Hello,

We build humanoid robots and need a rotary joint actuator module for the arms, the neck and the lower legs. Motor, reduction, angle sensing and servo driver should come as one closed unit that we bolt between two links. We expect to use 1,500 a year.

Each joint must hold 4 kg, the next link's share included, on a lever of 250 mm. That makes 10 Nm rated and 30 Nm peak, at up to 160 rpm. The supply is 48 V and the motor class is 200 W. People handle the robot, so an unpowered joint must give way when pushed by hand. It must know its output angle at switch-on, and lost motion at the output should stay under 20 minutes of arc.

The module may be 72 mm across and 65 mm long, without plugs and cables, and may weigh 700 g. Our fixed link has eight M2.5 screws, evenly spaced on a 57 mm circle. The moving link has six M3 screws on a 30 mm circle, with three 3.5 mm dowels between them on a 31 mm circle. Our cables run outside the joints, so nothing has to pass through the middle. Supply and CAN arrive from behind, and each joint passes them on to the next.

The robots work indoors, among household dust, and no grease may leak out at the output.

This is a mid-priced product: cost matters, but not more than feel and life. A small precision machine shop will build it. It cannot grind tooth flanks and has no nitriding.

Please send us a design that we can build from.

Regards,
Head of hardware

The designer's answer:

**What the arm asks for**

4 kg on 250 mm is 4 × 9.81 × 0.25 = 9.8 Nm, so the 10 Nm rating is a plain hold and every start draws on the 30 Nm peak. When the axis stands upright, the same 9.8 Nm tips the output sideways, so the output bearing must take a moment. 10 Nm at 160 rpm is 168 W. With 0.25 Nm of seal drag and 92% through the gears, the motor gives 187 W, inside its 200 W class, which holds down to 86%.

**Ratio and motor**

Pushing by hand asks for a low ratio, and mass asks for a high one. At 10:1 a single planetary stage would do, but the motor must then give three times the torque. Its 101 g of iron, copper and magnets would grow to some 260 g, while the stage left out saves about 80 g. That brings a 600 g joint to 680 g before the steel cup and the shell have grown round the bigger motor, and they take it past 700 g. A single stage of 30:1 needs a ring with 29 times the sun's teeth: 348 for a sun of 12. In a 50 mm ring that is module 0.14, too fine to carry 30 Nm. A strain-wave gear has no backlash, but it drags when pushed backwards, and 20 minutes are allowed. I take two planetary stages, 6:1 and 5:1. The rotor then runs at 4,800 rpm and needs about 43 V of the 48 V.

The rotor turns outside the stator. With the winding outside, slots and yoke take 10 mm a side. Even in a 72 mm shell that leaves an air gap about 47 mm across, against the 50 mm I get inside 64 mm. At 0.1 Nm per ampere, the gears turn each ampere into 2.76 Nm. Rated torque takes 10.25 / 2.76 = 3.7 A rms and peak torque 11 A. The driver allows 4 A without a break, for 10.8 Nm and about 10 W in the winding.

I considered putting the gears inside the stator to save length. The output ring gear is 49 mm across its front pilot and the stator's bore is 30 mm, so they stand in line: seal, output bearing, output stage, input stage, baffle, motor, board, cover.

**The output end**

Two ball bearings of the same width could stand only 6.5 mm apart, centre to centre, with the length that I have to spare, and over that spread 9.8 Nm becomes 1.5 kN on each. One crossed roller bearing, 40 × 51 × 5 mm, takes the moment across its 45.4 mm roller circle as about 216 N a side. A steel flange clamps its inner ring onto the aluminium hub, and a 0.25 mm gap between flange and hub makes sure that the ring is what gets clamped. A picked shim lets the front ring nip the outer ring as it seats. A four-lipped nitrile ring runs on the flange's hardened rim. Its 1.78 mm section sits in a 1.65 mm gap, a squeeze of 7%.

At peak each output planet pin carries 30 / 3 / 0.0135 = 740 N. Held in the hub alone, a pin would lean and load its needles at one end, so a cage screwed to the hub holds the far ends. Each mesh sees 370 N. On the 18-tooth sun, with module 0.6 and 8.5 mm of width, that is 370 / (8.5 × 0.6 × 0.31) = 234 MPa at the tooth root, where case-hardened 16MnCr5 endures some 430. The output planets run on needle cages. The input planets are 5 mm wide and get one small ball bearing each.

The link's three dowels can carry the whole peak: 30 / 3 / 0.0155 = 645 N each, or 46 MPa on the hub's 4 mm deep holes, and 7075 yields near 500.

**Holding the shell together**

Eight M2.5 × 16 screws pull front ring, gear housing, the output ring gear's flange and motor housing into one stack. 30 Nm at 29.5 mm is 1,020 N. At a friction of 0.15 each screw must clamp with 850 N, which is 250 MPa on its 3.4 mm² of thread; A2-70 stainless yields at 450. The ring gear's ground pilots centre the housings. Two dowels sit in radial slots, so they clock the pieces without fighting the pilots. The input ring gear is shrunk into the motor housing and locked by eight set screws.

**Two angles, one board**

A rotor encoder alone cannot tell which of 30 turns the joint is in. A second board at the front would need wires past the turning parts. Instead a 2.5 mm steel shaft, screwed into the hub, runs back through both suns and the hollow rotor shaft and carries a magnet to a chip on the driver board. A ring magnet on the rotor faces a second chip on the same board.

The stator is glued onto the end shield's aluminium sleeve, which leads the winding's heat to the shell. The MOSFETs lie under a silicone pad against the cover. Six phase leads and two thermistor leads pass a sleeved slot to one latching plug, with two contacts a phase, so 5.5 A each at peak. No cable moves. Two parallel 12-contact sockets face the rear and carry supply and CAN, in and out.

Each of these sockets stands in a recess with up to 1 mm of gap beside it, which would let dust in to the board. So a U of silicone foam round each is squeezed between board and cover from 3.2 mm to 2.6 mm, by 19%. Silicone fills the slits beside the board where it reaches into the recesses, and a foam plug, held by a dab of silicone, closes the service socket's window.

**Making it**

At 1,500 a year, casting dies would not pay, and the bearing bores need cutting anyway. Housings, hub and cage are turned and milled from 7075 bar and mostly anodised. Suns and planets are hobbed and case-hardened. The ring gears are broached in 42CrMo4 and skin-hardened by induction. As no flank is ground after the quench, I leave 0.04 mm of play in each output mesh and 0.05 mm in each input mesh. The baffle and the bearing shim are laser-cut. Only the comb that spaces the 28 magnets earns a mould.

**Assembly and service**

Baffle and input ring gear go into the warmed motor housing. The motor is built on the end shield, slides in from behind and is held by four radial screws. One tab is wider than the other three, so it enters one way only. The input stage, output ring gear, gear housing, output stage and front ring follow from the front. The eight screws are tightened while the gears turn, so that the mesh centres the output. Then come return shaft, board, the silicone beside it, plug, and the cover with its foam seals. For service, unscrewing the return shaft from the rear frees both the motor and the output stage.

**Check against the brief**

- Diameter: met, 64 mm of 72; its side screws lie flush or deeper.
- Length: met, 58.5 mm of 65, from the proud hub to the cover's raised middle.
- Mass: about 600 g, estimated; to be weighed.
- Rated torque and speed: not shown yet. By calculation it is 10.8 Nm without a break and 160 rpm at 43 V, but the 92% through the gears is an estimate, and 10 Nm needs 86%. Efficiency and winding temperature are to be tested; if either falls short, the stator must grow longer.
- Peak torque: 30 Nm at 11 A by calculation; to be tested.
- Lost motion: the output meshes let the planets move 0.04 mm at 13.5 mm, which is 10 minutes. The input stage adds 15 / 5 = 3. With the needles' play I expect about 15; to be tested. Each 0.01 mm of that play adds 2.5, so the planets' bores must be toleranced to leave 0.02 mm at most.
- Pushing by hand: to be tested; the seal adds about 0.25 Nm, and the shorting switch, which isn't in the model yet, will add a drag that grows with speed.
- Angle at switch-on: met, as the end magnet turns one to one with the output.
- Supply and CAN: partly met. Both enter from behind and pass on, but at full power for two joints only.
- Link faces: met, all three hole circles as given.
- Grease: an X-ring closes the turning gap, and the clamped joints are metal to metal; to be tested.
- Dust: foam and silicone close the gaps round the rear sockets, and the cover itself closes metal to metal; to be tested. The board is varnished as well.
- Feel and life: to be tested, over the hours that the buyer must name.
- Cost: not costed; parts and machining have to be priced before release.

Weak spots that must still change:

- There is no brake, so a loaded arm sinks when the power goes. The driver needs a switch that closes without power and shorts the motor's phases, to let the arm down slowly. That also makes pushing by hand heavier, so both are to be tested. Which switch can take the current of a running motor and still fit under the cover has to be worked out.
- The bus sockets carry 10 A a pole and a joint takes about 4.5 A at rated power, so only two joints on a chain can work flat out. The sockets do not latch, so the harness must be tied down beside them. Sockets and board copper must carry 4.5 A for every joint on the chain; the buyer must say how many, and it may cost length.

Weak spots that stay open:
- The six M2 screws that hold the cage take half the peak torque by friction: 15 / 0.0185 / 6 / 0.15 = 900 N each, or 435 MPa. That needs a high screw class and careful tightening. The parts list must still call for class 12.9, which yields near 1,100 MPa, and for a tightening torque.
- The ring gears' thin hard skin will wear sooner than a nitrided one; life is to be tested. If it is too short, the rings must become wider or be nitrided by an outside firm.

The model that follows still lacks the shorting switch and the stronger sockets. Both must be in it before I release it for building.

design.py (build123d, millimetres) builds the pieces and their assembly, and ends with product, the parts list, where each made piece names the folder of its shop programs. Its other words: bodies: what moves as one, the first standing still; joins: how the copies of a body hold; joints: a tree, each at 0 in the pose drawn; couples: gears, screws, belts and cables; cables: drawn only; order: each copy with the way it comes from, and how far; show: about six seconds of the product at work; stands: false if it is held, hung or bolted down; mounted: what a wall, door or bench holds; part_of: the larger machine; yearly: how many are made in a year; spec: the ratings, loads, sizes and flows of such a product; drives: what moves each axis; tools: tool points with their payload; tolerances: datums, sizes and fits that matter, by piece. Part 1 of 2:

FILE: design.py
"""Robot joint actuator module, size 60, ratio 30: outer-rotor motor, two planetary stages, two encoders and the driver in one shell.

Coaxial pieces are built about Z, with z the depth behind the front face; angles count as seen from the rear, 90 at the top.
Outlines of turned pieces are rows of (diameter, z) or (diameter, z, chamfer).
"""
from math import acos, cos, degrees, hypot, pi, radians, sin, tan

from build123d import *


# ---- Fits, on diameter
PRESS = 0.02
FIRM = 0.03  # the planet pins and the ring magnet's holder, which their fit alone holds, also when hot
SHRINK = 0.06  # steel in warmed aluminium: still tight at 100 C
KNURL = 0.08  # over the ridges of a straight knurl
SOFT_PRESS = 0.08  # acetal in steel
SLIP = 0.03
GLUE = 0.06
SPIGOT = 0.05  # front ring and end shield in their housings, and the output flange in its bearing
PILOT = 0.02  # the output ring gear's ground pilots, which centre the housings
SEAT = 0.005  # k5 and N6 seats of the bearings
FLOAT = 0.01  # seats that a bearing ring slides into
LEAD = 0.3  # lead-in chamfer
EDGE = 0.2  # broken edge
PITCH = {2: 0.4, 2.5: 0.45, 3: 0.5}  # ISO 261 coarse threads

# ---- Shell
SHELL_D = 64
GEAR_HOUSING_END = 14.8
MOTOR_HOUSING_Z = 16.2
MOTOR_HOUSING_END = 49.7
COVER_Z = 52.3
SHELL_END = 56

# ---- Front ring and gear housing
RING_PLATE = 1
RING_CHAMFER = 0.5
RING_BORE, RING_BORE_CHAMFER = 47.2, 0.9
RING_SPIGOT_D = 62
LIP_GAP = 0.15
NOTCHES = 8
NOTCH_W, NOTCH_ROOT, NOTCH_DEPTH, NOTCH_BLEND, NOTCH_CHAMFER = 6, 26.8, 5, 0.8, 0.3
TIE_PCD, TIE_M, TIE_HOLE = 59, 2.5, 2.7
TIE_LENGTH, TIE_THREAD = 16, 5.6
MOUNT_PCD, MOUNT_M, MOUNT_ANGLE = 57, 2.5, -11.25
MOUNT_THREAD = 6
SIDE_HOLE_D, SIDE_HOLE_Z, SIDE_HOLE_ANGLE = 3.3, 3.8, 11.25
SIDE_M, SIDE_THREAD, SIDE_DRILLED = 3, 3, 3.8
DOWEL_D, DOWEL_LENGTH, DOWEL_Z, DOWEL_PCD, DOWEL_ANGLES = 2.5, 14, 5.5, 57, (22.5, 157.5)
DOWEL_DEPTH, DOWEL_SLOT_L = 3.6, 3
REAM_STOCK, REAM_RUN_OUT = 0.2, 0.6

# ---- Output bearing and seal
XR_BORE, XR_D, XR_W, XR_Z = 40, 51, 5, 3.5  # crossed roller bearing RAU 4005
XR_END = XR_Z + XR_W
XR_INNER_SHOULDER, XR_OUTER_SHOULDER = 43, 49
XR_JOURNAL = XR_BORE - 0.02  # g5, low in its band: the warm aluminium hub grows into the thin ring
CLAMP_GAP = 0.25  # between flange and hub, twice what the inner ring may be under its width
SHIM_T, SHIM_BORE, SHIM_D = 0.3, 48, 50.9
SEAL_Z, SEAL_W, SEAL_SEAT_D = 1.5, 1.78, 49.3  # X-ring AS568-032, squeezed by 7% for a turning shaft

# ---- Output hub, flange and cage
HUB_FACE = -0.5
HUB_END = 9.7
LOBE_ANGLE = 7
TONGUE_ANGLE = LOBE_ANGLE + 60
LOBE_D, LOBE_BLEND, LOBE_GAP = 37, 4, 0.2
TONGUE_PCD, TONGUE_R = 30, 4.5
LINK_PCD, LINK_M, LINK_SPREAD, LINK_MOUTH = 30, 3, 30, 3.3
LINK_THREAD = 6
LINK_DOWEL_PCD, LINK_DOWEL_D = 31, 3.5
LINK_DOWEL_DEPTH = 4
FLANGE_D, FLANGE_CHAMFER = 46, 1.2
FLANGE_RELIEF = 0.2  # clears the bearing's outer ring
FLANGE_PILOT_D, FLANGE_PILOT_END = XR_BORE - SPIGOT, XR_Z + 1.2  # centres the seal's track on the bearing
PILOT_BREAK_W, PILOT_BREAK_Z = 18, XR_Z + EDGE  # the pilot is cut away behind each tongue, clear of the screws
CLAMP_PCD, CLAMP_SPREAD, CLAMP_CBORE = 37, 14, 4.2
CLAMP_M, CLAMP_HOLE, CLAMP_SEAT, CLAMP_LENGTH, CLAMP_THREAD = 2, 2.2, 2.7, 10, 4.4
CAGE_D, CAGE_BORE, CAGE_Z, CAGE_END = 41.2, 13, 18.8, 20.6
POST_BORE, POST_D, POST_SPREAD, POST_BLEND = 32, 40.8, 21, 1.5

# ---- Gearing: 6:1 and 5:1, pressure angle 20 degrees
PLANETS, PRESSURE_ANGLE = 3, 20
M1, SUN1, PLANET1, RING1, SHIFT1 = 0.5, 15, 30, 75, 0.3
M2, SUN2, PLANET2, RING2 = 0.6, 18, 27, 72
# Off each tooth, half the backlash of a mesh. It leaves room for the quench, as the flanks are not ground
THINNING = {M1: 0.025, M2: 0.02}
RING_TIP_CUT = 0.1  # off the ring gears' addendum, so that their tips stay clear of the planets' root fillets
ORBIT1, ORBIT2 = M1 * (SUN1 + PLANET1), M2 * (SUN2 + PLANET2)
RATIO1, RATIO2 = 1 + RING1 / SUN1, 1 + RING2 / SUN2
STAGE1_Z, STAGE1_W, STAGE1_ANGLE = 23.6, 5, 60
STAGE2_Z, STAGE2_W = 10, 8.5
STAGE1_END, STAGE2_END = STAGE1_Z + STAGE1_W, STAGE2_Z + STAGE2_W
PIN1_D, PIN1_HEAD_D, PIN1_HEAD = 4, 5.8, 0.8
BALL1_D, BALL1_W, BALL1_SHOULDER = 10, 4, 8.4  # MR104 bearings
PLANET1_LIP = (STAGE1_W - BALL1_W) / 2
BALL1_Z = STAGE1_Z + PLANET1_LIP
PIN2_D, PIN2_Z, PIN2_LENGTH, NEEDLE2_D, NEEDLE2_W, WASHER2_D = 5, 6, 14.5, 8, 8, 10
WASHER_T, END_PLAY = 0.2, 0.05
SIDE_ROOM = WASHER_T + 2 * END_PLAY
SUN_WASHER_D, SUN_WASHER_BORE, SUN_RECESS = 6, 3.4, 1
SUN_WASHER_T = SUN_RECESS + WASHER_T
CARRIER_D, CARRIER_Z, CARRIER_END = 31, 20.9, STAGE1_Z - SIDE_ROOM
SCALLOP_PCD, SCALLOP_R = 39, 10
PIN1_LENGTH = BALL1_Z + BALL1_W - CARRIER_Z
SUN_BORE, SPLINE_D, SPLINE_BORE = 3.2, 11.2, 10
SHANK_D, SHANK_KNURL, SHANK_END = 5.5, 2.2, 34.2  # ends ahead of the bearing seat, which it would swell
GEAR_BORE, SLEEVE_BORE = 51, 47.5  # the ring gears' seat, and the inside of the input ring's sleeve
PILOT_ROOT = 0.5  # eases the corners under the output ring's flange
LOCK_M, LOCK_Z = 2.5, 19.8
LOCK_LENGTH, LOCK_NECK_D = 4, 50.4
BAFFLE_Z, BAFFLE_T, BAFFLE_D, BAFFLE_BORE = 29.9, 0.5, 50.8, 14.6
LEDGE_BORE, LEDGE_END, LEDGE_CHAMFER = 49, 31.2, 0.5

# ---- Motor: 24 slots, 28 poles
MOTOR_BORE = 59
STATOR_D, STATOR_BORE, STATOR_Z, STACK, STATOR_FLAT, SLOTS = 50, 30, 34.2, 10, 14.4, 24
STATOR_END = STATOR_Z + STACK
YOKE_D, TOOTH_W, SHOE_T, SLOT_MOUTH = 34, 2.2, 0.9, 1.4
COIL_IN, COIL_OUT, END_TURN = 17.3, 23.1, 1.4
POLES, AIR_GAP, MAGNET_T, MAGNET_ARC = 28, 0.4, 1.8, 10.5
CUP_BORE = STATOR_D + 2 * (AIR_GAP + MAGNET_T)
COMB_BORE, COMB_T, COMB_H, COMB_PLAY = 51, 0.9, 3, 0.2  # the play in degrees
COMB_Z = STATOR_Z - COMB_T
GATE_FLAT = CUP_BORE / 2 - 0.6  # keeps the stub of the comb's gate off the cup
CUP_D, CUP_Z, CUP_FLOOR, CUP_FLAT_D, CUP_CONE, CUP_STOP_D = 57, 30.9, 31.9, 45, 2, 52.4
CUP_HUB_D, CUP_HOLE_D, CUP_HOLE_PCD = 14, 10, 31
NOSE_D, NOSE_Z, NOSE_KNURL, COLLAR_D, COLLAR_END = 10, 29, 1.2, 13, 33.4
BALL_BORE, BALL_D, BALL_W, BALL_SHOULDER = 8, 16, 5, 10  # 688 bearings
FRONT_BALL_Z, REAR_BALL_Z, WAVE_H, RIB_BORE = 34.7, 41.2, 0.6, 14
SHAFT_END, SHAFT_BORE, SHAFT_MOUTH_D, SHAFT_MOUTH_Z = 49, 3.2, 6, 43.7

# ---- Encoders
RETURN_D, RETURN_SEAT, RETURN_PILOT_D = 2.5, 7.2, 2.55
RETURN_M, RETURN_STUD, RETURN_THREAD, UNDERCUT_D, UNDERCUT_W = 2, 3.5, 4.3, 1.4, 0.9
BUSH_D, BUSH_BORE, BUSH_L = 4.5, 2.65, 3
MAGNET_FACE = 49.2  # half a millimetre from the chips
RING_MAGNET_D, RING_MAGNET_BORE, RING_MAGNET_T = 15, 10, 2
END_MAGNET_D, END_MAGNET_T, END_POCKET_D = 3, 1.5, 3.05
END_HOLDER_D, END_HOLDER_Z, END_HOLDER_WEB, DRIVE_W, DRIVE_DEPTH = 5.2, 44, 0.5, 1.2, 0.8
ENCODER_W, ENCODER_H = 3, 1
END_MAGNET_Z = MAGNET_FACE - END_MAGNET_T
RETURN_Z, RETURN_END = RETURN_SEAT - RETURN_STUD, END_MAGNET_Z - END_HOLDER_WEB
# The output's chip lies on the axis; the rotor's just outside the ring's rim, where radial and tangential field are both 65 mT.
ENCODER_Y = (0, RING_MAGNET_D / 2 + 0.5)

# ---- End shield and rear cover
TABS, TAB_W, TAB_GAP, TAB_BLEND = 4, 11.2, 0.1, 0.9
KEY_TAB_W, KEY_TAB_ANGLE = 12.2, 270  # the end shield goes in one way only
RADIAL_M, RADIAL_Z, RADIAL_HOLE, RADIAL_SINK, RADIAL_CSK = 3, 47, 3.2, 0.15, 6.72  # ISO 10642
RADIAL_LENGTH = 6
PRY_W, PRY_DEPTH, PRY_ANGLE = 1.7, 0.8, 40.5
PORTS = ((66, 10.8), (119.5, 12))  # angle and width of the socket recesses
PORT_Z, PORT_ROOT = 46.5, 29
COVER_PORT_ROOT, COVER_PORT_WALL = 23.2, 1.5
FOAM_T, PORT_SEAL_W, PORT_SEAL_GAP, SERVICE_SEAL_R = 3.2, 14, 0.1, 28.95  # the cover squeezes the bus sockets' foam by 19%
WELL_W, WELL_OUT, WELL_Z = 8.8, 27.8, 48.3  # the room for a bus socket's solder joints, behind the recess's wall
WINDOW_ANGLE, WINDOW_W, WINDOW_TOP, WINDOW_ROOT = 91.5, 5.4, 55.5, 30.4
SHIELD_Z, RIM_BORE, WEB_Z, WEB_END, STATOR_STOP_D = 44.7, 47.6, 46.5, 47.7, 32.4
CORE_HOLE_D, CORE_HOLE_PCD, CORE_HOLES = 4.5, 22.6, 10
LEAD_ANGLE, SLOT_R, SLOT_L, SLOT_W, GROMMET_T = 225, 19.3, 20, 5, 0.5  # the motor plug passes this slot
ROOM_D, LUG_PCD, LUG_R, LUG_ANGLES = 57.2, 55, 3.1, (30, 150, 210, 330)
CORNER = 1.35  # what a 2.5 mm cutter leaves
ROOM_CORNER = 2.1
COVER_FLOOR, DOME_BORE, DOME_FLOOR, DOME_D, DOME_END = 54.9, 47, 57, 48, 58
LAND_D, LAND_END = 60.6, 56.4  # a low step on the cover's back, which thickens the window's roof
COVER_M, COVER_SEAT, COVER_LENGTH, COVER_THREAD = 2, 53.9, 6, 5.1

# ---- Driver board
BOARD_D, BOARD_T, BOARD_GAP = 56.4, 1.6, 0.4
BOARD_Z = COVER_Z - BOARD_T
BOARD_PCD, BOARD_ANGLES, BOARD_SCREW, BOARD_THREAD = 51.2, (45, 165, 285), 5, 4.1
SOCKET_W, SOCKET_DEEP, SOCKET_H, SOCKET_R, SOCKET_CHAMFER = 10.05, 4.9, 5.3, 26, 0.75  # Harwin Gecko G125, 2 x 6 contacts
MOUTH_W, MOUTH_DEEP, SOCKET_FLOOR, BUS_PITCH, BUS_COLUMNS, BUS_PIN_D, BUS_HOLE, BUS_TAIL = 8.05, 3.3, 1.8, 1.25, 6, 0.4, 0.55, 3
SERVICE_R = 25.2  # JST SH
BRIDGE_X, HIGH_Y, LOW_Y, FET_W, FET_H = (5, 10.5, 16), 2, -4, 3.3, 1
PAD_L, PAD_W, PAD_T, PAD_BLEND = 16, 11, 2, 1.5  # squeezed by 20%
PAD_AT = (BRIDGE_X[1], (HIGH_Y + LOW_Y) / 2)
WAY_R, WAY_W = 17.5, 18  # the board's notch for the motor plug and its leads
HEADER_R, HEADER_W, HEADER_L, HEADER_ARM, PLUG_PITCH = 7, 19.95, 7.6, 2, 2  # Molex Pico-Lock 2.0, 8 contacts
PLUG_W, PLUG_H, PLUG_GRIP, PLUG_NOSE = 16.2, 2, 3, 3.5
BARB_L, BARB_W, BARB_H = 1.8, 4, 0.4  # the plug's latch, which bows the socket's roof
PHASE_LEAD_D, SENSOR_LEAD_D = 1.3, 0.8  # AWG 20 and 26 in ETFE
PLUG_R = HEADER_R + HEADER_L - HEADER_ARM
CONTACTS = [(k - 3.5) * PLUG_PITCH for k in range(8)]  # across the plug: the thermistor's two, then two each for phases C, B and A

UP = (Align.CENTER, Align.CENTER, Align.MIN)
DOWN = (Align.CENTER, Align.CENTER, Align.MAX)
OUTWARD = (Align.MIN, Align.CENTER)


def polar(d, angle):
    return (d / 2 * cos(radians(angle)), d / 2 * sin(radians(angle)))


def spaced(count, first=0):
    return [first + 360 * k / count for k in range(count)]


def pattern(pcd, angles):
    return [polar(pcd, a) for a in angles]


def turned(out, across, angle):
    """A place so far out along the radius at that angle, and so far across it."""
    return (out * cos(radians(angle)) - across * sin(radians(angle)), out * sin(radians(angle)) + across * cos(radians(angle)))


TIE_AT = pattern(TIE_PCD, spaced(NOTCHES))
MOUNT_AT = pattern(MOUNT_PCD, spaced(NOTCHES, MOUNT_ANGLE))
DOWEL_AT = pattern(DOWEL_PCD, DOWEL_ANGLES)
LINK_AT = pattern(LINK_PCD, [a + s * LINK_SPREAD for a in spaced(PLANETS, LOBE_ANGLE) for s in (-1, 1)])
LINK_DOWEL_AT = pattern(LINK_DOWEL_PCD, spaced(PLANETS, LOBE_ANGLE))
CLAMP_AT = pattern(CLAMP_PCD, [a + s * CLAMP_SPREAD for a in spaced(PLANETS, TONGUE_ANGLE) for s in (-1, 1)])
PLANET1_AT = pattern(ORBIT1, spaced(PLANETS, STAGE1_ANGLE))
PLANET2_AT = pattern(ORBIT2, spaced(PLANETS, LOBE_ANGLE))
CUP_HOLE_AT = pattern(CUP_HOLE_PCD, spaced(6))
CORE_HOLE_AT = pattern(CORE_HOLE_PCD, spaced(CORE_HOLES, 180 / CORE_HOLES))
LUG_AT = pattern(LUG_PCD, LUG_ANGLES)
BOARD_AT = pattern(BOARD_PCD, BOARD_ANGLES)
BUS_PINS = [(row * BUS_PITCH / 2, (k - (BUS_COLUMNS - 1) / 2) * BUS_PITCH) for row in (-1, 1) for k in range(BUS_COLUMNS)]
TAB_ANGLES = [a for a in spaced(TABS) if a != KEY_TAB_ANGLE]
FET_AT = [(x, y) for x in BRIDGE_X for y in (HIGH_Y, LOW_Y)]
SIDE_HOLE_ANGLES = spaced(NOTCHES, SIDE_HOLE_ANGLE)
LOCK_ANGLES = spaced(NOTCHES, MOUNT_ANGLE)
CENTRE = [(0, 0)]


# ---- Features that many pieces share
def corners(outline):
    """The (radius, z) corners of a turned outline, with its chamfers."""
    points, out = [(row[0] / 2, row[1]) for row in outline], []
    for k, (row, (r, z)) in enumerate(zip(outline, points)):
        if len(row) == 2:
            out.append((r, z))
            continue
        for r1, z1 in (points[k - 1], points[(k + 1) % len(points)]):
            share = row[2] / hypot(r1 - r, z1 - z)
            out.append((r + (r1 - r) * share, z + (z1 - z) * share))
    return out


def half_section(outline):
    with BuildSketch(Plane.XZ) as section:
        with BuildLine():
            Polyline(corners(outline), close=True)
        make_face()
    return section.sketch


def ring_outline(bore, d, z0, z1, edge=EDGE):
    return [(bore, z0, edge), (d, z0, edge), (d, z1, edge), (bore, z1, edge)]


def rod_outline(d, z0, z1, edge=LEAD):
    return [(0, z0), (d, z0, edge), (d, z1, edge), (0, z1)]


def prism(sketch, z0, z1, mode=Mode.ADD):
    """Extrudes a sketch between two depths."""
    extrude(sketch.moved(Location((0, 0, z0))), amount=z1 - z0, dir=(0, 0, 1), mode=mode)


def holes(places, d, z0, z1):
    with Locations([(x, y, min(z0, z1)) for x, y in places]):
        Cylinder(d / 2, abs(z1 - z0), align=UP, mode=Mode.SUBTRACT)


def tapped_holes(places, m, z, depth):
    """Blind threads from the face at z, drilled two pitches further; a negative depth points forward."""
    holes(places, m, z, z + depth)
    holes(places, m - PITCH[m], z, z + depth + 2 * PITCH[m] * depth / abs(depth))


def reamed_holes(places, d, z, depth):
    """Blind reamed holes, with the drilled run-out under the reamer."""
    holes(places, d, z, z + depth)
    holes(places, round(d - REAM_STOCK, 1), z, z + depth + REAM_RUN_OUT * depth / abs(depth))


def radial(d, angle, z):
    """A place on a cylinder of diameter d, with its Z pointing outward."""
    return Plane((*polar(d, angle), z), x_dir=(0, 0, 1), z_dir=(*polar(2, angle), 0)).location


def radial_holes(angles, z, d, outside, depth):
    with Locations([radial(outside, a, z) for a in angles]):
        Cylinder(d / 2, depth, align=DOWN, mode=Mode.SUBTRACT)


def recess(angle, width, root, corner=CORNER, wall=SHELL_D / 2):
    """A straight-sided cut from the radius root out through a wall."""
    with BuildSketch() as cut:
        with PolarLocations(root, 1, angle):
            RectangleRounded(wall + corner + 0.1 - root, width, corner, align=OUTWARD)
    return cut.sketch


def sector(bore, d, spread, blend=0):
    """A piece of a ring, spread degrees to each side of +X."""
    with BuildSketch() as piece:
        Circle(d / 2)
        Circle(bore / 2, mode=Mode.SUBTRACT)
        Polygon((0, 0), polar(2 * d, -spread), polar(2 * d, spread), align=None, mode=Mode.INTERSECT)
        if blend:
            fillet([v for v in piece.vertices() if abs(v.Y) > blend], blend)
    return piece.sketch


def around(sketch, count, first=0):
    with BuildSketch() as copies:
        with Locations([Rot(0, 0, a) for a in spaced(count, first)]):
            add(sketch)
    return copies.sketch


def tip_d(module, teeth, shift=0):
    return module * (teeth + 2 + 2 * shift)


def gear_sketch(module, teeth, shift, thinning, tip, root=None):
    """Involute teeth, one of them on +X; each flank is the arc through three points of its involute."""
    alpha = radians(PRESSURE_ANGLE)
    base = module * teeth * cos(alpha)
    root = root or module * (teeth - 2.5 + 2 * shift)
    at_base = (pi / 2 + 2 * shift * tan(alpha) - thinning / module) / teeth + tan(alpha) - alpha
    start = max(base, root)
    flank = [start + (tip - start) * share for share in (0, 0.45, 1)]
    half = [degrees(at_base - tan(acos(base / d)) + acos(base / d)) for d in flank]
    foot = half[0] + (degrees(0.6 * module / root) if root < base else 0)  # where the root fillet ends
    with BuildSketch() as gear:
        with BuildLine(mode=Mode.PRIVATE) as tooth:
            for side in (-1, 1):
                ThreePointArc([polar(d, side * a) for d, a in zip(flank, half)])
                if foot > half[0]:
                    TangentArc(polar(start, side * half[0]), polar(root, side * foot), tangent=polar(-2, side * half[0]))
            CenterArc((0, 0), tip / 2, -half[-1], 2 * half[-1])
            CenterArc((0, 0), root / 2, foot, 360 / teeth - 2 * foot)
        make_face([e.rotate(Axis.Z, a) for a in spaced(teeth) for e in tooth.edges()])
    return gear.sketch


def ring_bore(module, teeth, shift=0):
    return module * (teeth - 2 + 2 * shift) + 2 * RING_TIP_CUT


def ring_teeth(module, teeth, shift=0):
    """The toothed opening of a ring gear."""
    return gear_sketch(module, teeth, shift, -THINNING[module], module * (teeth + 2.5 + 2 * shift), ring_bore(module, teeth, shift) - EDGE)


def input_ring_teeth():
    return ring_teeth(M1, RING1, -SHIFT1)


def output_ring_teeth():
    return ring_teeth(M2, RING2).rotate(Axis.Z, LOBE_ANGLE)


def output_spline():
    """Grips the output sun's flanks."""
    return gear_sketch(M2, SUN2, 0, THINNING[M2] + PRESS, SPLINE_D - PRESS).rotate(Axis.Z, LOBE_ANGLE)


# ---- Shell
def notch_bay(wider=0):
    with BuildSketch() as bay:
        with Locations((NOTCH_ROOT - wider, 0)):
            SlotOverall(1.6 * NOTCH_W + 2 * wider, NOTCH_W + 2 * wider, align=OUTWARD)
    return bay.sketch


def notch():
    """The seat of one tie screw, on +X, with its mouth rounded off."""
    mouth = SHELL_D / 2 - 0.1
    with BuildSketch() as cut:
        add(notch_bay())
        with Locations((mouth, 0)):
            RectangleRounded(NOTCH_W, 2.2 * NOTCH_W, ROOM_CORNER, align=OUTWARD)
        fillet([v for v in cut.vertices() if hypot(v.X - mouth, abs(v.Y) - NOTCH_W / 2) < 0.01], NOTCH_BLEND)
    return cut.sketch


def tie_slot():
    with BuildSketch() as cut:
        with Locations(((TIE_PCD - TIE_HOLE) / 2, 0)):
            SlotOverall(2 * TIE_HOLE, TIE_HOLE, align=OUTWARD)
    return cut.sketch


def dowel_slot():
    """On +X. Its flanks clock the piece and back up the screws' friction; its length leaves the centring to the pilot."""
    with BuildSketch() as slot:
        with Locations((DOWEL_PCD / 2, 0)):
            SlotOverall(DOWEL_SLOT_L, DOWEL_D + SLIP)
    return slot.sketch


def dowel_slots():
    with BuildSketch() as slots:
        with Locations([Rot(0, 0, a) for a in DOWEL_ANGLES]):
            add(dowel_slot())
    return slots.sketch


FRONT_RING = [(RING_BORE, 0, RING_BORE_CHAMFER), (SHELL_D, 0, RING_CHAMFER), (SHELL_D, RING_PLATE),
              (RING_SPIGOT_D - SPIGOT, RING_PLATE), (RING_SPIGOT_D - SPIGOT, XR_END, LEAD), (XR_D + FLOAT, XR_END, LEAD),
              (XR_D + FLOAT, XR_Z), (SEAL_SEAT_D, XR_Z, EDGE), (SEAL_SEAT_D, SEAL_Z), (RING_BORE, SEAL_Z)]


def make_front_ring():
    """The fixed mounting face; it holds the seal and the output bearing. Its back is screwed dry onto the gear housing's floor."""
    with BuildPart() as ring:
        revolve(half_section(FRONT_RING), Axis.Z)
        extrude(around(notch_bay(NOTCH_CHAMFER), NOTCHES), 2 * NOTCH_CHAMFER, dir=(0, 0, 1), taper=45, mode=Mode.SUBTRACT)
        prism(around(notch(), NOTCHES), 0, NOTCH_DEPTH, Mode.SUBTRACT)
        prism(around(tie_slot(), NOTCHES), NOTCH_DEPTH, XR_END, Mode.SUBTRACT)
        tapped_holes(MOUNT_AT, MOUNT_M, 0, MOUNT_THREAD)
        prism(dowel_slots(), XR_END - DOWEL_DEPTH, XR_END, Mode.SUBTRACT)
        radial_holes(SIDE_HOLE_ANGLES, SIDE_HOLE_Z, SIDE_M, RING_SPIGOT_D, SIDE_THREAD)
        radial_holes(SIDE_HOLE_ANGLES, SIDE_HOLE_Z, SIDE_M - PITCH[SIDE_M], RING_SPIGOT_D, SIDE_DRILLED)
    return ring.part


LIP_Z = RING_PLATE + LIP_GAP
GEAR_HOUSING = [(XR_OUTER_SHOULDER, XR_END + SHIM_T, EDGE), (XR_D + LEAD, XR_END + SHIM_T), (XR_D + LEAD, XR_END),
                (RING_SPIGOT_D, XR_END), (RING_SPIGOT_D, LIP_Z, LEAD), (SHELL_D, LIP_Z),
                (SHELL_D, GEAR_HOUSING_END, 0.1), (XR_OUTER_SHOULDER, GEAR_HOUSING_END, PILOT_ROOT + EDGE)]


def make_gear_housing():
    with BuildPart() as housing:
        revolve(half_section(GEAR_HOUSING), Axis.Z)
        prism(around(notch(), NOTCHES), 0, NOTCH_DEPTH + LIP_GAP, Mode.SUBTRACT)
        holes(TIE_AT, TIE_HOLE, XR_END, GEAR_HOUSING_END)
        holes(DOWEL_AT, DOWEL_D - PRESS, XR_END, GEAR_HOUSING_END)
        radial_holes(SIDE_HOLE_ANGLES, SIDE_HOLE_Z, SIDE_HOLE_D, SHELL_D, SHELL_D - RING_SPIGOT_D)
    return housing.part


def make_bearing_shim():
    """Kept in steps of 0.02, and picked to the bearing's width, so that the front ring nips the outer ring as it seats."""
    with BuildPart() as shim:
        Cylinder(SHIM_D / 2, SHIM_T, align=UP)
        holes(CENTRE, SHIM_BORE, 0, SHIM_T)
    return shim.part


def tab(width):
    """One of the motor housing's tabs, on +X, which clock the end shield."""
    with BuildSketch() as lug:
        Circle(SHELL_D / 2 + 1)
        Circle(MOTOR_BORE / 2, mode=Mode.SUBTRACT)
        Rectangle(SHELL_D, width, align=OUTWARD, mode=Mode.INTERSECT)
        fillet(lug.vertices().group_by(Axis.X)[0], TAB_BLEND)
    return lug.sketch


def at_tabs(outline):
    """An outline of a tab's width at each tab; one is wider than the rest."""
    with BuildSketch() as copies:
        with Locations([Rot(0, 0, a) for a in TAB_ANGLES]):
            add(outline(TAB_W))
        add(outline(KEY_TAB_W).rotate(Axis.Z, KEY_TAB_ANGLE))
    return copies.sketch


def between_tabs():
    with BuildSketch() as cut:
        Circle(SHELL_D)
        add(at_tabs(tab), mode=Mode.SUBTRACT)
    return cut.sketch


def pry_notch():
    return recess(PRY_ANGLE, PRY_W, MOTOR_BORE / 2 - 1.2, 0.8)


BAFFLE_END = BAFFLE_Z + BAFFLE_T
MOTOR_HOUSING = [(GEAR_BORE, MOTOR_HOUSING_Z, PILOT_ROOT + EDGE), (SHELL_D, MOTOR_HOUSING_Z, 0.1), (SHELL_D, COVER_Z, 0.1),
                 (MOTOR_BORE, COVER_Z, LEAD), (MOTOR_BORE, LEDGE_END), (LEDGE_BORE, LEDGE_END, LEDGE_CHAMFER),
                 (LEDGE_BORE, BAFFLE_END), (GEAR_BORE, BAFFLE_END)]


def make_motor_housing():
    with BuildPart() as housing:
        revolve(half_section(MOTOR_HOUSING), Axis.Z)
        prism(between_tabs(), MOTOR_HOUSING_END, COVER_Z, Mode.SUBTRACT)  # the tabs' ends are square
        for angle, width in PORTS:
            prism(recess(angle, width, RIM_BORE / 2), PORT_Z, COVER_Z, Mode.SUBTRACT)
        prism(pry_notch(), MOTOR_HOUSING_END - PRY_DEPTH, COVER_Z, Mode.SUBTRACT)
        tapped_holes(TIE_AT, TIE_M, MOTOR_HOUSING_Z, TIE_THREAD)
        prism(dowel_slots(), MOTOR_HOUSING_Z, MOTOR_HOUSING_Z + DOWEL_DEPTH, Mode.SUBTRACT)
        radial_holes(LOCK_ANGLES, LOCK_Z, LOCK_M, SHELL_D, (SHELL_D - LOCK_NECK_D) / 2)
        with Locations([radial(SHELL_D, a, RADIAL_Z) for a in spaced(TABS)]):
            CounterSinkHole(RADIAL_HOLE / 2, RADIAL_CSK / 2 + RADIAL_SINK, SHELL_D - MOTOR_BORE, 90)
    return housing.part


def board_room(gap=0, blend=ROOM_CORNER):
    """The room for the board between the four screw lugs."""
    with BuildSketch() as room:
        Circle(ROOM_D / 2 - gap)
        with Locations(LUG_AT):
            Circle(LUG_R + gap, mode=Mode.SUBTRACT)
        fillet([v for v in room.vertices() if abs(v.Y) > 1 and hypot(v.X, v.Y) > ROOM_D / 2 - gap - 0.01], blend)
    return room.sketch


def tab_seat(width):
    with BuildSketch() as cut:
        RectangleRounded(SHELL_D / 2 + 1.5, width + 2 * TAB_GAP, TAB_BLEND, align=OUTWARD)
        Circle((MOTOR_BORE - 2 * TAB_GAP) / 2, mode=Mode.SUBTRACT)
        fillet(cut.vertices().group_by(Axis.X)[0], TAB_BLEND)
    return cut.sketch


def winding_room():
    with BuildSketch() as room:
        Circle(RIM_BORE / 2)
        Circle(STATOR_STOP_D / 2, mode=Mode.SUBTRACT)
    return room.sketch


def lead_slot(wider=0):
    with BuildSketch() as slot:
        with PolarLocations(SLOT_R, 1, LEAD_ANGLE):
            SlotOverall(SLOT_L + 2 * wider, SLOT_W + 2 * wider, rotation=90)
    return slot.sketch


def joint_well(angle):
    """Open only toward the inside: the board roofs it."""
    return recess(angle, WELL_W, RIM_BORE / 2 - 2 * CORNER, wall=WELL_OUT - CORNER - 0.1)


RIB_Z, RIB_END = FRONT_BALL_Z + BALL_W, REAR_BALL_Z - WAVE_H
SEAT_FLAT = STATOR_FLAT - GLUE
END_SHIELD = [(BALL_D - SEAT, FRONT_BALL_Z, LEAD), (STATOR_BORE - GLUE, FRONT_BALL_Z, LEAD), (STATOR_BORE - GLUE, STATOR_END),
              (STATOR_STOP_D, STATOR_END), (STATOR_STOP_D, SHIELD_Z), (MOTOR_BORE - SPIGOT, SHIELD_Z, LEAD),
              (MOTOR_BORE - SPIGOT, MOTOR_HOUSING_END), (SHELL_D, MOTOR_HOUSING_END, 0.1), (SHELL_D, COVER_Z, 0.1),
              (RIM_BORE, COVER_Z), (RIM_BORE, WEB_END), (BALL_D + FLOAT, WEB_END, LEAD), (BALL_D + FLOAT, RIB_END),
              (RIB_BORE, RIB_END), (RIB_BORE, RIB_Z), (BALL_D - SEAT, RIB_Z)]
RADIAL_DRILLED = (MOTOR_BORE - RIM_BORE) / 2 + 1.2


def make_end_shield():
    """The motor's bulkhead: stator and rotor bearings on its sleeve, the board on its back."""
    with BuildPart() as shield:
        revolve(half_section(END_SHIELD), Axis.Z)
        prism(winding_room(), SHIELD_Z, WEB_Z, Mode.SUBTRACT)
        prism(recess(0, STATOR_BORE / 2, SEAT_FLAT), FRONT_BALL_Z, STATOR_END, Mode.SUBTRACT)
        holes(CORE_HOLE_AT, CORE_HOLE_D, FRONT_BALL_Z, WEB_END)
        prism(lead_slot(), WEB_Z, WEB_END, Mode.SUBTRACT)
        prism(board_room(), BOARD_Z, COVER_Z, Mode.SUBTRACT)
        prism(at_tabs(tab_seat), MOTOR_HOUSING_END - LEAD, COVER_Z, Mode.SUBTRACT)
        for angle, width in PORTS:
            prism(recess(angle, width, PORT_ROOT), PORT_Z, COVER_Z, Mode.SUBTRACT)
            prism(recess(angle, width, SOCKET_R), BOARD_Z, COVER_Z, Mode.SUBTRACT)
            prism(joint_well(angle), WELL_Z, BOARD_Z, Mode.SUBTRACT)
        tapped_holes(LUG_AT, COVER_M, COVER_Z, -COVER_THREAD)
        tapped_holes(BOARD_AT, COVER_M, BOARD_Z, -BOARD_THREAD)
        radial_holes(spaced(TABS), RADIAL_Z, RADIAL_M, MOTOR_BORE, RADIAL_LENGTH - 1.2)
        radial_holes(spaced(TABS), RADIAL_Z, RADIAL_M - PITCH[RADIAL_M], MOTOR_BORE, RADIAL_DRILLED)
    return shield.part


def pad_outline():
    with BuildSketch() as pad:
        RectangleRounded(PAD_L, PAD_W, PAD_BLEND)
    return pad.sketch


def dome_room():
    """Head room over the board, round the boss that takes the MOSFETs' heat."""
    with BuildSketch() as room:
        Circle(DOME_BORE / 2)
        with Locations([Location(turned(COVER_PORT_ROOT - COVER_PORT_WALL, 0, a), a) for a, _ in PORTS]):
            Rectangle(SOCKET_DEEP, DOME_BORE / 2, align=OUTWARD, mode=Mode.SUBTRACT)
        fillet([v for v in room.vertices() if v.Y > 1], ROOM_CORNER)
        add(pad_outline().moved(Location(PAD_AT)), mode=Mode.SUBTRACT)
    return room.sketch


def window():
    return recess(WINDOW_ANGLE, WINDOW_W, DOME_BORE / 2 - 2, wall=WINDOW_ROOT)


REAR_COVER = [(0, COVER_Z), (SHELL_D, COVER_Z, 0.1), (SHELL_D, SHELL_END, LEAD), (LAND_D, SHELL_END),
              (LAND_D - 2 * (LAND_END - SHELL_END), LAND_END), (DOME_D + 2 * (DOME_END - LAND_END), LAND_END), (DOME_D, DOME_END), (0, DOME_END)]


def make_rear_cover():
    with BuildPart() as cover:
        revolve(half_section(REAR_COVER), Axis.Z)
        prism(board_room(), COVER_Z, COVER_FLOOR, Mode.SUBTRACT)
        prism(dome_room(), COVER_FLOOR, DOME_FLOOR, Mode.SUBTRACT)
        for angle, width in PORTS:
            prism(recess(angle, width, COVER_PORT_ROOT), COVER_Z, DOME_END, Mode.SUBTRACT)
        prism(window(), COVER_Z, WINDOW_TOP, Mode.SUBTRACT)
        prism(recess(WINDOW_ANGLE, WINDOW_W, WINDOW_ROOT), COVER_Z, DOME_END, Mode.SUBTRACT)
        holes(LUG_AT, CLAMP_HOLE, COVER_Z, DOME_END)
        holes(LUG_AT, CLAMP_CBORE, COVER_SEAT, DOME_END)
    return cover.part


def make_baffle():
    """Keeps the gear grease off the motor."""
    with BuildPart() as baffle:
        Cylinder(BAFFLE_D / 2, BAFFLE_T, align=UP)
        holes(CENTRE, BAFFLE_BORE, 0, BAFFLE_T)
    return baffle.part


# ---- Output
def lobes(gap=0):
    """The hub's three lobes; with a gap, the opening that they key into."""
    with BuildSketch() as outline:
        Circle(LOBE_D / 2 + gap)
        with PolarLocations(TONGUE_PCD / 2, PLANETS, TONGUE_ANGLE):
            Circle(TONGUE_R - gap, mode=Mode.SUBTRACT)
        fillet([v for v in outline.vertices() if hypot(v.X - LOBE_D / 2, v.Y) > 1], LOBE_BLEND + gap)
    return outline.sketch


HUB_STEP = FLANGE_PILOT_END + CLAMP_GAP
OUTPUT_HUB = [(0, HUB_FACE), (LOBE_D + 1, HUB_FACE), (LOBE_D + 1, HUB_STEP), (XR_JOURNAL, HUB_STEP, EDGE),
              (XR_JOURNAL, XR_END), (XR_INNER_SHOULDER, XR_END), (XR_INNER_SHOULDER, HUB_END, EDGE), (0, HUB_END)]


def round_lobes():
    with BuildSketch() as cut:
        Circle(SHELL_D / 2)
        add(lobes(), mode=Mode.SUBTRACT)
    return cut.sketch


def make_output_hub():
    """The lobed insert: the next link is bolted to it, and the output planets' pins stand in its back."""
    with BuildPart() as hub:
        revolve(half_section(OUTPUT_HUB), Axis.Z)
        prism(round_lobes(), HUB_FACE, HUB_STEP, Mode.SUBTRACT)
        chamfer(hub.faces().sort_by(Axis.Z)[0].edges(), EDGE)
        tapped_holes(LINK_AT, LINK_M, HUB_FACE, LINK_THREAD)
        with Locations([(x, y, HUB_FACE) for x, y in LINK_AT]):
            Cone(LINK_MOUTH / 2, 0, LINK_MOUTH / 2, align=UP, mode=Mode.SUBTRACT)
        reamed_holes(LINK_DOWEL_AT, LINK_DOWEL_D, HUB_FACE, LINK_DOWEL_DEPTH)
        holes(CLAMP_AT, CLAMP_HOLE, HUB_STEP, HUB_END)  # the bearing's ring backs their 0.4 wall; the screws carry no shear
        reamed_holes(PLANET2_AT, PIN2_D - FIRM, HUB_END, PIN2_Z - HUB_END)
        holes(CENTRE, RETURN_PILOT_D, RETURN_SEAT, HUB_END)
        tapped_holes(CENTRE, RETURN_M, RETURN_SEAT, -RETURN_THREAD)
    return hub.part


OUTPUT_FLANGE = [(LOBE_D / 2, 0), (FLANGE_D, 0, FLANGE_CHAMFER), (FLANGE_D, XR_Z - FLANGE_RELIEF),
                 (XR_INNER_SHOULDER, XR_Z - FLANGE_RELIEF), (XR_INNER_SHOULDER, XR_Z),
                 (FLANGE_PILOT_D, XR_Z), (FLANGE_PILOT_D, FLANGE_PILOT_END, LEAD), (LOBE_D / 2, FLANGE_PILOT_END)]


def pilot_break():
    return recess(0, PILOT_BREAK_W, LOBE_D / 4, 3.2, XR_BORE / 2)


def make_output_flange():
    """Clamps the output bearing's inner ring, and is centred in its bore by three arcs.
    The seal runs on its hardened rim, which is ground with them in one holding."""
    with BuildPart() as flange:
        revolve(half_section(OUTPUT_FLANGE), Axis.Z)
        prism(lobes(LOBE_GAP), 0, FLANGE_PILOT_END, Mode.SUBTRACT)
        prism(around(pilot_break(), PLANETS, TONGUE_ANGLE), PILOT_BREAK_Z, FLANGE_PILOT_END, Mode.SUBTRACT)
        holes(CLAMP_AT, CLAMP_HOLE, 0, PILOT_BREAK_Z)
        holes(CLAMP_AT, CLAMP_CBORE, 0, CLAMP_SEAT)
    return flange.part


def post():
    return sector(POST_BORE, POST_D, POST_SPREAD, POST_BLEND)


def round_posts():
    with BuildSketch() as cut:
        Circle(SHELL_D / 2)
        add(around(post(), PLANETS, TONGUE_ANGLE), mode=Mode.SUBTRACT)
    return cut.sketch


def make_planet_cage():
    """Carries the far ends of the output pins; its three posts are screwed to the hub."""
    with BuildPart() as cage:
        revolve(half_section([(CAGE_BORE, CAGE_Z), (CAGE_D, CAGE_Z), (CAGE_D, CAGE_END, LEAD), (CAGE_BORE, CAGE_END, EDGE)]), Axis.Z)
        prism(around(post(), PLANETS, TONGUE_ANGLE), HUB_END, CAGE_Z)
        tapped_holes(CLAMP_AT, CLAMP_M, HUB_END, CLAMP_THREAD)
        holes(PLANET2_AT, PIN2_D - FIRM, CAGE_Z, CAGE_END)
    return cage.part


# ---- Gearing
RING2_BORE = ring_bore(M2, RING2)
RING2_END = STAGE2_END - 0.25  # clear of the input ring and its screws
OUTPUT_RING = [(RING2_BORE, STAGE2_Z, LEAD), (XR_OUTER_SHOULDER - PILOT, STAGE2_Z, LEAD), (XR_OUTER_SHOULDER - PILOT, GEAR_HOUSING_END, PILOT_ROOT),
               (SHELL_D, GEAR_HOUSING_END, 0.1), (SHELL_D, MOTOR_HOUSING_Z, 0.1), (GEAR_BORE - PILOT, MOTOR_HOUSING_Z, PILOT_ROOT),
               (GEAR_BORE - PILOT, RING2_END, LEAD), (RING2_BORE, RING2_END, LEAD)]


def make_output_ring_gear():
    """Its flange is clamped and dowelled between the housings, and its two pilots centre them."""
    with BuildPart() as ring:
        revolve(half_section(OUTPUT_RING), Axis.Z)
        holes(TIE_AT, TIE_HOLE, GEAR_HOUSING_END, MOTOR_HOUSING_Z)
        prism(dowel_slots(), GEAR_HOUSING_END, MOTOR_HOUSING_Z, Mode.SUBTRACT)
        prism(output_ring_teeth(), STAGE2_Z, RING2_END, Mode.SUBTRACT)
    return ring.part


RING1_BORE = ring_bore(M1, RING1, -SHIFT1)
LOCK_NECK_END = LOCK_Z + LOCK_M / 2 + EDGE
INPUT_RING = [(SLEEVE_BORE, STAGE2_END), (LOCK_NECK_D, STAGE2_END), (LOCK_NECK_D, LOCK_NECK_END), (GEAR_BORE + SHRINK, LOCK_NECK_END),
              (GEAR_BORE + SHRINK, BAFFLE_Z, LEAD), (SLEEVE_BORE, BAFFLE_Z), (SLEEVE_BORE, STAGE1_END, 0.6),
              (RING1_BORE, STAGE1_END, LEAD), (RING1_BORE, STAGE1_Z, LEAD), (SLEEVE_BORE, STAGE1_Z, 0.6)]


def make_input_ring_gear():
    """Dropped into the warmed motor housing at any angle. The shrink fit holds it; eight set screws lock it by its neck."""
    with BuildPart() as ring:
        revolve(half_section(INPUT_RING), Axis.Z)
        prism(input_ring_teeth(), STAGE1_Z, STAGE1_END, Mode.SUBTRACT)
    return ring.part


def hobbed(module, teeth, shift=0):
    """What the hob leaves of a blank."""
    return gear_sketch(module, teeth, shift, THINNING[module], tip_d(module, teeth, shift) + 0.1)


OUTPUT_PLANET = ring_outline(NEEDLE2_D, tip_d(M2, PLANET2), 0, STAGE2_W)
PLANET1_D = tip_d(M1, PLANET1, -SHIFT1)
INPUT_PLANET = [(BALL1_SHOULDER, 0), (PLANET1_D, 0, EDGE), (PLANET1_D, STAGE1_W, EDGE), (BALL1_D - 2 * SEAT, STAGE1_W, LEAD),
                (BALL1_D - 2 * SEAT, PLANET1_LIP), (BALL1_SHOULDER, PLANET1_LIP)]
PLANET_SPACER = ring_outline(PIN1_D + 0.1, PIN1_HEAD_D, CARRIER_END, BALL1_Z, 0.1)
OUTPUT_SUN = [(SUN_WASHER_D, STAGE2_Z, EDGE), (tip_d(M2, SUN2), STAGE2_Z, LEAD), (tip_d(M2, SUN2), CARRIER_Z), (SPLINE_D, CARRIER_Z),
              (SPLINE_D, CARRIER_END, LEAD), (SUN_WASHER_D, CARRIER_END, EDGE), (SUN_WASHER_D, CARRIER_END - SUN_RECESS),
              (SUN_BORE, CARRIER_END - SUN_RECESS), (SUN_BORE, STAGE2_Z + SUN_RECESS), (SUN_WASHER_D, STAGE2_Z + SUN_RECESS)]
SUN_WASHER = [(SUN_WASHER_BORE, 0), (SUN_WASHER_D + SOFT_PRESS, 0, EDGE), (SUN_WASHER_D + SOFT_PRESS, SUN_WASHER_T), (SUN_WASHER_BORE, SUN_WASHER_T)]
SHANK_PILOT_Z = NOSE_Z + SHANK_KNURL
INPUT_SUN = [(SUN_BORE, STAGE1_Z), (tip_d(M1, SUN1, SHIFT1), STAGE1_Z, LEAD), (tip_d(M1, SUN1, SHIFT1), NOSE_Z), (SHANK_D + KNURL, NOSE_Z),
             (SHANK_D + KNURL, SHANK_PILOT_Z), (SHANK_D + PRESS, SHANK_PILOT_Z), (SHANK_D + PRESS, SHANK_END, LEAD), (SUN_BORE, SHANK_END)]
OUTPUT_PIN = rod_outline(PIN2_D, 0, PIN2_LENGTH)
INPUT_PIN = [(0, 0), (PIN1_D, 0, LEAD), (PIN1_D, PIN1_LENGTH), (PIN1_HEAD_D, PIN1_LENGTH),
             (PIN1_HEAD_D, PIN1_LENGTH + PIN1_HEAD, EDGE), (0, PIN1_LENGTH + PIN1_HEAD)]


def make_output_planet():
    with BuildPart() as planet:
        revolve(half_section(OUTPUT_PLANET), Axis.Z)
        prism(hobbed(M2, PLANET2), 0, STAGE2_W, Mode.INTERSECT)
    return planet.part


def make_input_planet():
    with BuildPart() as planet:
        revolve(half_section(INPUT_PLANET), Axis.Z)
        prism(hobbed(M1, PLANET1, -SHIFT1), 0, STAGE1_W, Mode.INTERSECT)
    return planet.part


def make_output_sun():
    """Its teeth run on, with their tips ground down, as the spline in the input carrier."""
    with BuildPart() as sun:
        revolve(half_section(OUTPUT_SUN), Axis.Z)
        prism(hobbed(M2, SUN2), STAGE2_Z, CARRIER_END, Mode.INTERSECT)
    return sun.part


def make_sun_thrust_washer():
    """One is pressed into each end of the output sun; they set the input stage's end play."""
    with BuildPart() as washer:
        revolve(half_section(SUN_WASHER), Axis.Z)
    return washer.part


def make_input_sun():
    """Pressed into the rotor shaft up to its teeth, at any angle: the shank's ground end centres it, and its knurl drives."""
    with BuildPart() as sun:
        revolve(half_section(INPUT_SUN), Axis.Z)
        prism(hobbed(M1, SUN1, SHIFT1), STAGE1_Z, SHANK_END, Mode.INTERSECT)
    return sun.part


def make_output_pin():
    """The needles' inner raceway: 60 HRC and ground to h6, where a stock dowel is softer and m6."""
    with BuildPart() as pin:
        revolve(half_section(OUTPUT_PIN), Axis.Z)
    return pin.part


def make_input_pin():
    with BuildPart() as pin:
        revolve(half_section(INPUT_PIN), Axis.Z)
    return pin.part


def make_planet_spacer():
    """The input pin's head holds the bearing's inner ring against it."""
    with BuildPart() as spacer:
        revolve(half_section(PLANET_SPACER), Axis.Z)
    return spacer.part


INPUT_CARRIER = ring_outline(SPLINE_BORE, CARRIER_D, CARRIER_Z, CARRIER_END)


def scallop():
    with BuildSketch() as cut:
        with Locations((SCALLOP_PCD / 2, 0)):
            Circle(SCALLOP_R)
    return cut.sketch


def make_input_carrier():
    with BuildPart() as carrier:
        revolve(half_section(INPUT_CARRIER), Axis.Z)
        prism(around(scallop(), PLANETS), CARRIER_Z, CARRIER_END, Mode.SUBTRACT)
        holes(PLANET1_AT, PIN1_D - FIRM, CARRIER_Z, CARRIER_END)
        prism(output_spline(), CARRIER_Z, CARRIER_END, Mode.SUBTRACT)
    return carrier.part


# ---- Rotor and encoders
ROTOR_CUP = [(NOSE_D, NOSE_Z), (CUP_HUB_D, NOSE_Z, LEAD), (CUP_HUB_D, CUP_Z), (CUP_FLAT_D, CUP_Z), (CUP_D, CUP_Z + CUP_CONE),
             (CUP_D, STATOR_END, EDGE), (CUP_BORE + GLUE, STATOR_END, LEAD), (CUP_BORE + GLUE, COMB_Z), (CUP_STOP_D, COMB_Z),
             (CUP_FLAT_D, CUP_FLOOR), (NOSE_D, CUP_FLOOR, EDGE)]

BUSH_Z, NOSE_PILOT_END = SHAFT_MOUTH_Z - BUSH_L, CUP_FLOOR - NOSE_KNURL
ROTOR_SHAFT = [(SHANK_D, NOSE_Z, LEAD), (NOSE_D + PRESS, NOSE_Z, EDGE), (NOSE_D + PRESS, NOSE_PILOT_END), (NOSE_D + KNURL, NOSE_PILOT_END),
               (NOSE_D + KNURL, CUP_FLOOR), (COLLAR_D, CUP_FLOOR), (COLLAR_D, COLLAR_END, LEAD),
               (BALL_SHOULDER, COLLAR_END), (BALL_SHOULDER, FRONT_BALL_Z), (BALL_BORE + SEAT, FRONT_BALL_Z), (BALL_BORE + SEAT, SHAFT_END, LEAD),
               (SHAFT_MOUTH_D, SHAFT_END), (SHAFT_MOUTH_D, SHAFT_MOUTH_Z), (BUSH_D, SHAFT_MOUTH_Z, LEAD), (BUSH_D, BUSH_Z), (SHAFT_BORE, BUSH_Z),
               (SHAFT_BORE, SHANK_END + 0.5), (SHANK_D, SHANK_END + 0.5)]
BEARING_SPACER = ring_outline(BALL_BORE + 0.1, BALL_SHOULDER, RIB_Z, REAR_BALL_Z, 0.1)
RETURN_SHAFT = [(0, RETURN_Z), (RETURN_M, RETURN_Z, LEAD), (RETURN_M, RETURN_SEAT - UNDERCUT_W), (UNDERCUT_D, RETURN_SEAT - UNDERCUT_W),
                (UNDERCUT_D, RETURN_SEAT), (RETURN_D, RETURN_SEAT), (RETURN_D, RETURN_END, LEAD), (0, RETURN_END)]
RETURN_BUSH = [(BUSH_BORE, BUSH_Z), (BUSH_D + 2 * PRESS, BUSH_Z, LEAD), (BUSH_D + 2 * PRESS, SHAFT_MOUTH_Z), (BUSH_BORE, SHAFT_MOUTH_Z)]
HOLDER_Z, RING_MAGNET_Z = REAR_BALL_Z + BALL_W, MAGNET_FACE - RING_MAGNET_T
RING_HOLDER = [(BALL_BORE - FIRM, HOLDER_Z, LEAD), (BALL_SHOULDER, HOLDER_Z), (BALL_SHOULDER, HOLDER_Z + LEAD), (RIB_BORE, HOLDER_Z + LEAD),
               (RIB_BORE, RING_MAGNET_Z), (RING_MAGNET_BORE - GLUE, RING_MAGNET_Z), (RING_MAGNET_BORE - GLUE, MAGNET_FACE, LEAD), (BALL_BORE - FIRM, MAGNET_FACE)]
END_HOLDER = [(END_HOLDER_D, END_HOLDER_Z), (END_HOLDER_D, MAGNET_FACE, EDGE), (END_POCKET_D, MAGNET_FACE), (END_POCKET_D, END_MAGNET_Z),
              (0, END_MAGNET_Z), (0, RETURN_END), (RETURN_PILOT_D, RETURN_END), (RETURN_PILOT_D, END_HOLDER_Z)]


def make_rotor_cup():
    with BuildPart() as cup:
        revolve(half_section(ROTOR_CUP), Axis.Z)
        holes(CUP_HOLE_AT, CUP_HOLE_D, CUP_Z, CUP_FLOOR)
    return cup.part


def make_magnet_comb():
    """Lies on the cup's ledge; its teeth keep the magnets at their pitch while their glue sets."""
    bay = sector(COMB_BORE - 1, CUP_BORE + 1, (MAGNET_ARC + COMB_PLAY) / 2)
    with BuildPart() as comb:
        revolve(half_section([(COMB_BORE, 0), (CUP_BORE, 0, EDGE), (CUP_BORE, COMB_H), (COMB_BORE, COMB_H)]), Axis.Z)
        prism(around(bay, POLES), COMB_T, COMB_H, Mode.SUBTRACT)
        split(bisect_by=Plane.YZ.offset(GATE_FLAT), keep=Keep.BOTTOM)
    return comb.part


def make_rotor_shaft():
    """The cup is pressed on its nose, over a ground pilot and a knurl, up to the collar."""
    with BuildPart() as shaft:
        revolve(half_section(ROTOR_SHAFT), Axis.Z)
    return shaft.part


def make_bearing_spacer():
    with BuildPart() as spacer:
        revolve(half_section(BEARING_SPACER), Axis.Z)
    return spacer.part


def make_return_shaft():
    """Brings the output's angle back to the board. It goes in from the rear, through the rotor shaft and both suns,
    and is screwed into the hub up to its shoulder; unscrewed, it frees both the motor and the output stage."""
    with BuildPart() as shaft:
        revolve(half_section(RETURN_SHAFT), Axis.Z)
    return shaft.part


def make_return_bush():
    """Captive between the rotor shaft's shoulder and the end magnet's holder."""
    with BuildPart() as bush:
        revolve(half_section(RETURN_BUSH), Axis.Z)
    return bush.part


def make_ring_magnet_holder():
    """Pressed up against the rear bearing's inner ring."""
    with BuildPart() as holder:
        revolve(half_section(RING_HOLDER), Axis.Z)
    return holder.part


def drive_slot():
    with BuildSketch() as slot:
        SlotCenterToCenter(END_HOLDER_D + DRIVE_W, DRIVE_W)
    return slot.sketch


def make_end_magnet_holder():
    """The return shaft's head, bonded on up to its web. A forked bit turns it by the slot on each side of the magnet."""
    with BuildPart() as holder:
        revolve(half_section(END_HOLDER), Axis.Z)
        prism(drive_slot(), MAGNET_FACE - DRIVE_DEPTH, MAGNET_FACE, Mode.SUBTRACT)
    return holder.part


# ---- Driver
def board_outline():
    with BuildSketch() as outline:
        add(board_room(BOARD_GAP))
        with Locations([Location(polar(2 * SOCKET_R, a), a) for a, _ in PORTS]):
            Rectangle(2 * (PORT_ROOT - SOCKET_R), SOCKET_W)  # flush with the recess's wall
        tongues = [polar(2 * SOCKET_R, a) for a, _ in PORTS]
        fillet([v for v in outline.vertices() if any(hypot(v.X - x, v.Y - y) < 0.62 * SOCKET_W for x, y in tongues)], 0.5)
        with PolarLocations(WAY_R, 1, LEAD_ANGLE):
            RectangleRounded(BOARD_D / 2, WAY_W, 1, align=OUTWARD, mode=Mode.SUBTRACT)
    return outline.sketch


def make_driver_board():
    with BuildPart() as board:
        prism(board_outline(), 0, BOARD_T)
        holes(BOARD_AT, CLAMP_HOLE, 0, BOARD_T)
        holes([turned(SOCKET_R + x, y, a) for a, _ in PORTS for x, y in BUS_PINS], BUS_HOLE, 0, BOARD_T)
    return board.part


def make_thermal_pad():
    """Heat-conducting silicone, self-adhesive on the cover's side."""
    with BuildPart() as pad:
        prism(pad_outline(), 0, PAD_T)
    return pad.part


# ---- Bought parts
def make_stator():
    with BuildPart() as stator:
        with BuildSketch() as lamination:
            Circle(STATOR_D / 2)
            Circle(STATOR_D / 2 - SHOE_T, mode=Mode.SUBTRACT)
            with PolarLocations(STATOR_D / 2, SLOTS, 180 / SLOTS):
                Rectangle(4 * SHOE_T, SLOT_MOUTH, mode=Mode.SUBTRACT)
            Circle(YOKE_D / 2)
            with PolarLocations(STATOR_BORE / 2, SLOTS):
                Rectangle((STATOR_D - STATOR_BORE - SHOE_T) / 2, TOOTH_W, align=OUTWARD)
        extrude(amount=STACK)
        with BuildSketch():
            Circle(STATOR_BORE / 2)
            with Locations((STATOR_FLAT, 0)):
                Rectangle(STATOR_BORE, STATOR_BORE, align=OUTWARD, mode=Mode.SUBTRACT)
        extrude(amount=STACK, mode=Mode.SUBTRACT)
        chamfer(stator.faces().sort_by(Axis.Z)[-1].inner_wires()[0].edges(), EDGE)
    return stator.part


def make_winding():
    """The stator's 24 coils and the ring of links between them."""
    spread = tan(pi / SLOTS)
    with BuildPart() as coil:
        with BuildSketch(Plane.XY.offset(-END_TURN)):
            Polygon([(r, side * (r * spread - EDGE)) for r, side in ((COIL_IN, -1), (COIL_OUT, -1), (COIL_OUT, 1), (COIL_IN, 1))], align=None)
        extrude(amount=STACK + 2 * END_TURN)
        fillet([e for e in coil.edges() if COIL_IN + 1 < e.center().X < COIL_OUT - 1], END_TURN)
        Box(STATOR_D, TOOTH_W, STACK, align=UP, mode=Mode.SUBTRACT)
    with BuildPart() as winding:
        revolve(half_section(ring_outline(2 * COIL_IN - 1, 2 * COIL_IN + 1, STACK + EDGE, STACK + END_TURN - EDGE)), Axis.Z)
        with PolarLocations(0, SLOTS):
            add(coil.part)
    return winding.part


def make_rotor_magnet():
    with BuildPart() as magnet:
        prism(sector(CUP_BORE - 2 * MAGNET_T, CUP_BORE, MAGNET_ARC / 2), 0, STACK)
        chamfer(magnet.faces().sort_by(Axis.Z)[0].edges(), EDGE)
    return magnet.part


def make_ring(bore, d, width, edge=EDGE):
    with BuildPart() as ring:
        revolve(half_section(ring_outline(bore, d, 0, width, edge)), Axis.Z)
    return ring.part


def make_washer(bore, d):
    with BuildPart() as washer:
        Cylinder(d / 2, WASHER_T, align=UP)
        holes(CENTRE, bore, 0, WASHER_T)
    return washer.part


def make_pin(d, length, edge=0.25):
    with BuildPart() as pin:
        revolve(half_section(rod_outline(d, 0, length, edge)), Axis.Z)
    return pin.part


def make_wave_spring():
    with BuildPart() as spring:
        Cylinder(BALL_D / 2 - 0.15, WAVE_H, align=UP)
        holes(CENTRE, 12.5, 0, WAVE_H)
    return spring.part


def make_output_seal():
    """A ring with four lips, drawn into the flange and the front ring by its squeeze."""
    with BuildPart() as seal:
        with BuildSketch(Plane.XZ):
            with Locations(((FLANGE_D + SEAL_SEAT_D) / 4, 0)):
                RectangleRounded(SEAL_W, SEAL_W, 0.2 * SEAL_W)
                with PolarLocations(0.75 * SEAL_W, 4):
                    Circle(0.37 * SEAL_W, mode=Mode.SUBTRACT)
        revolve(axis=Axis.Z)
    return seal.part
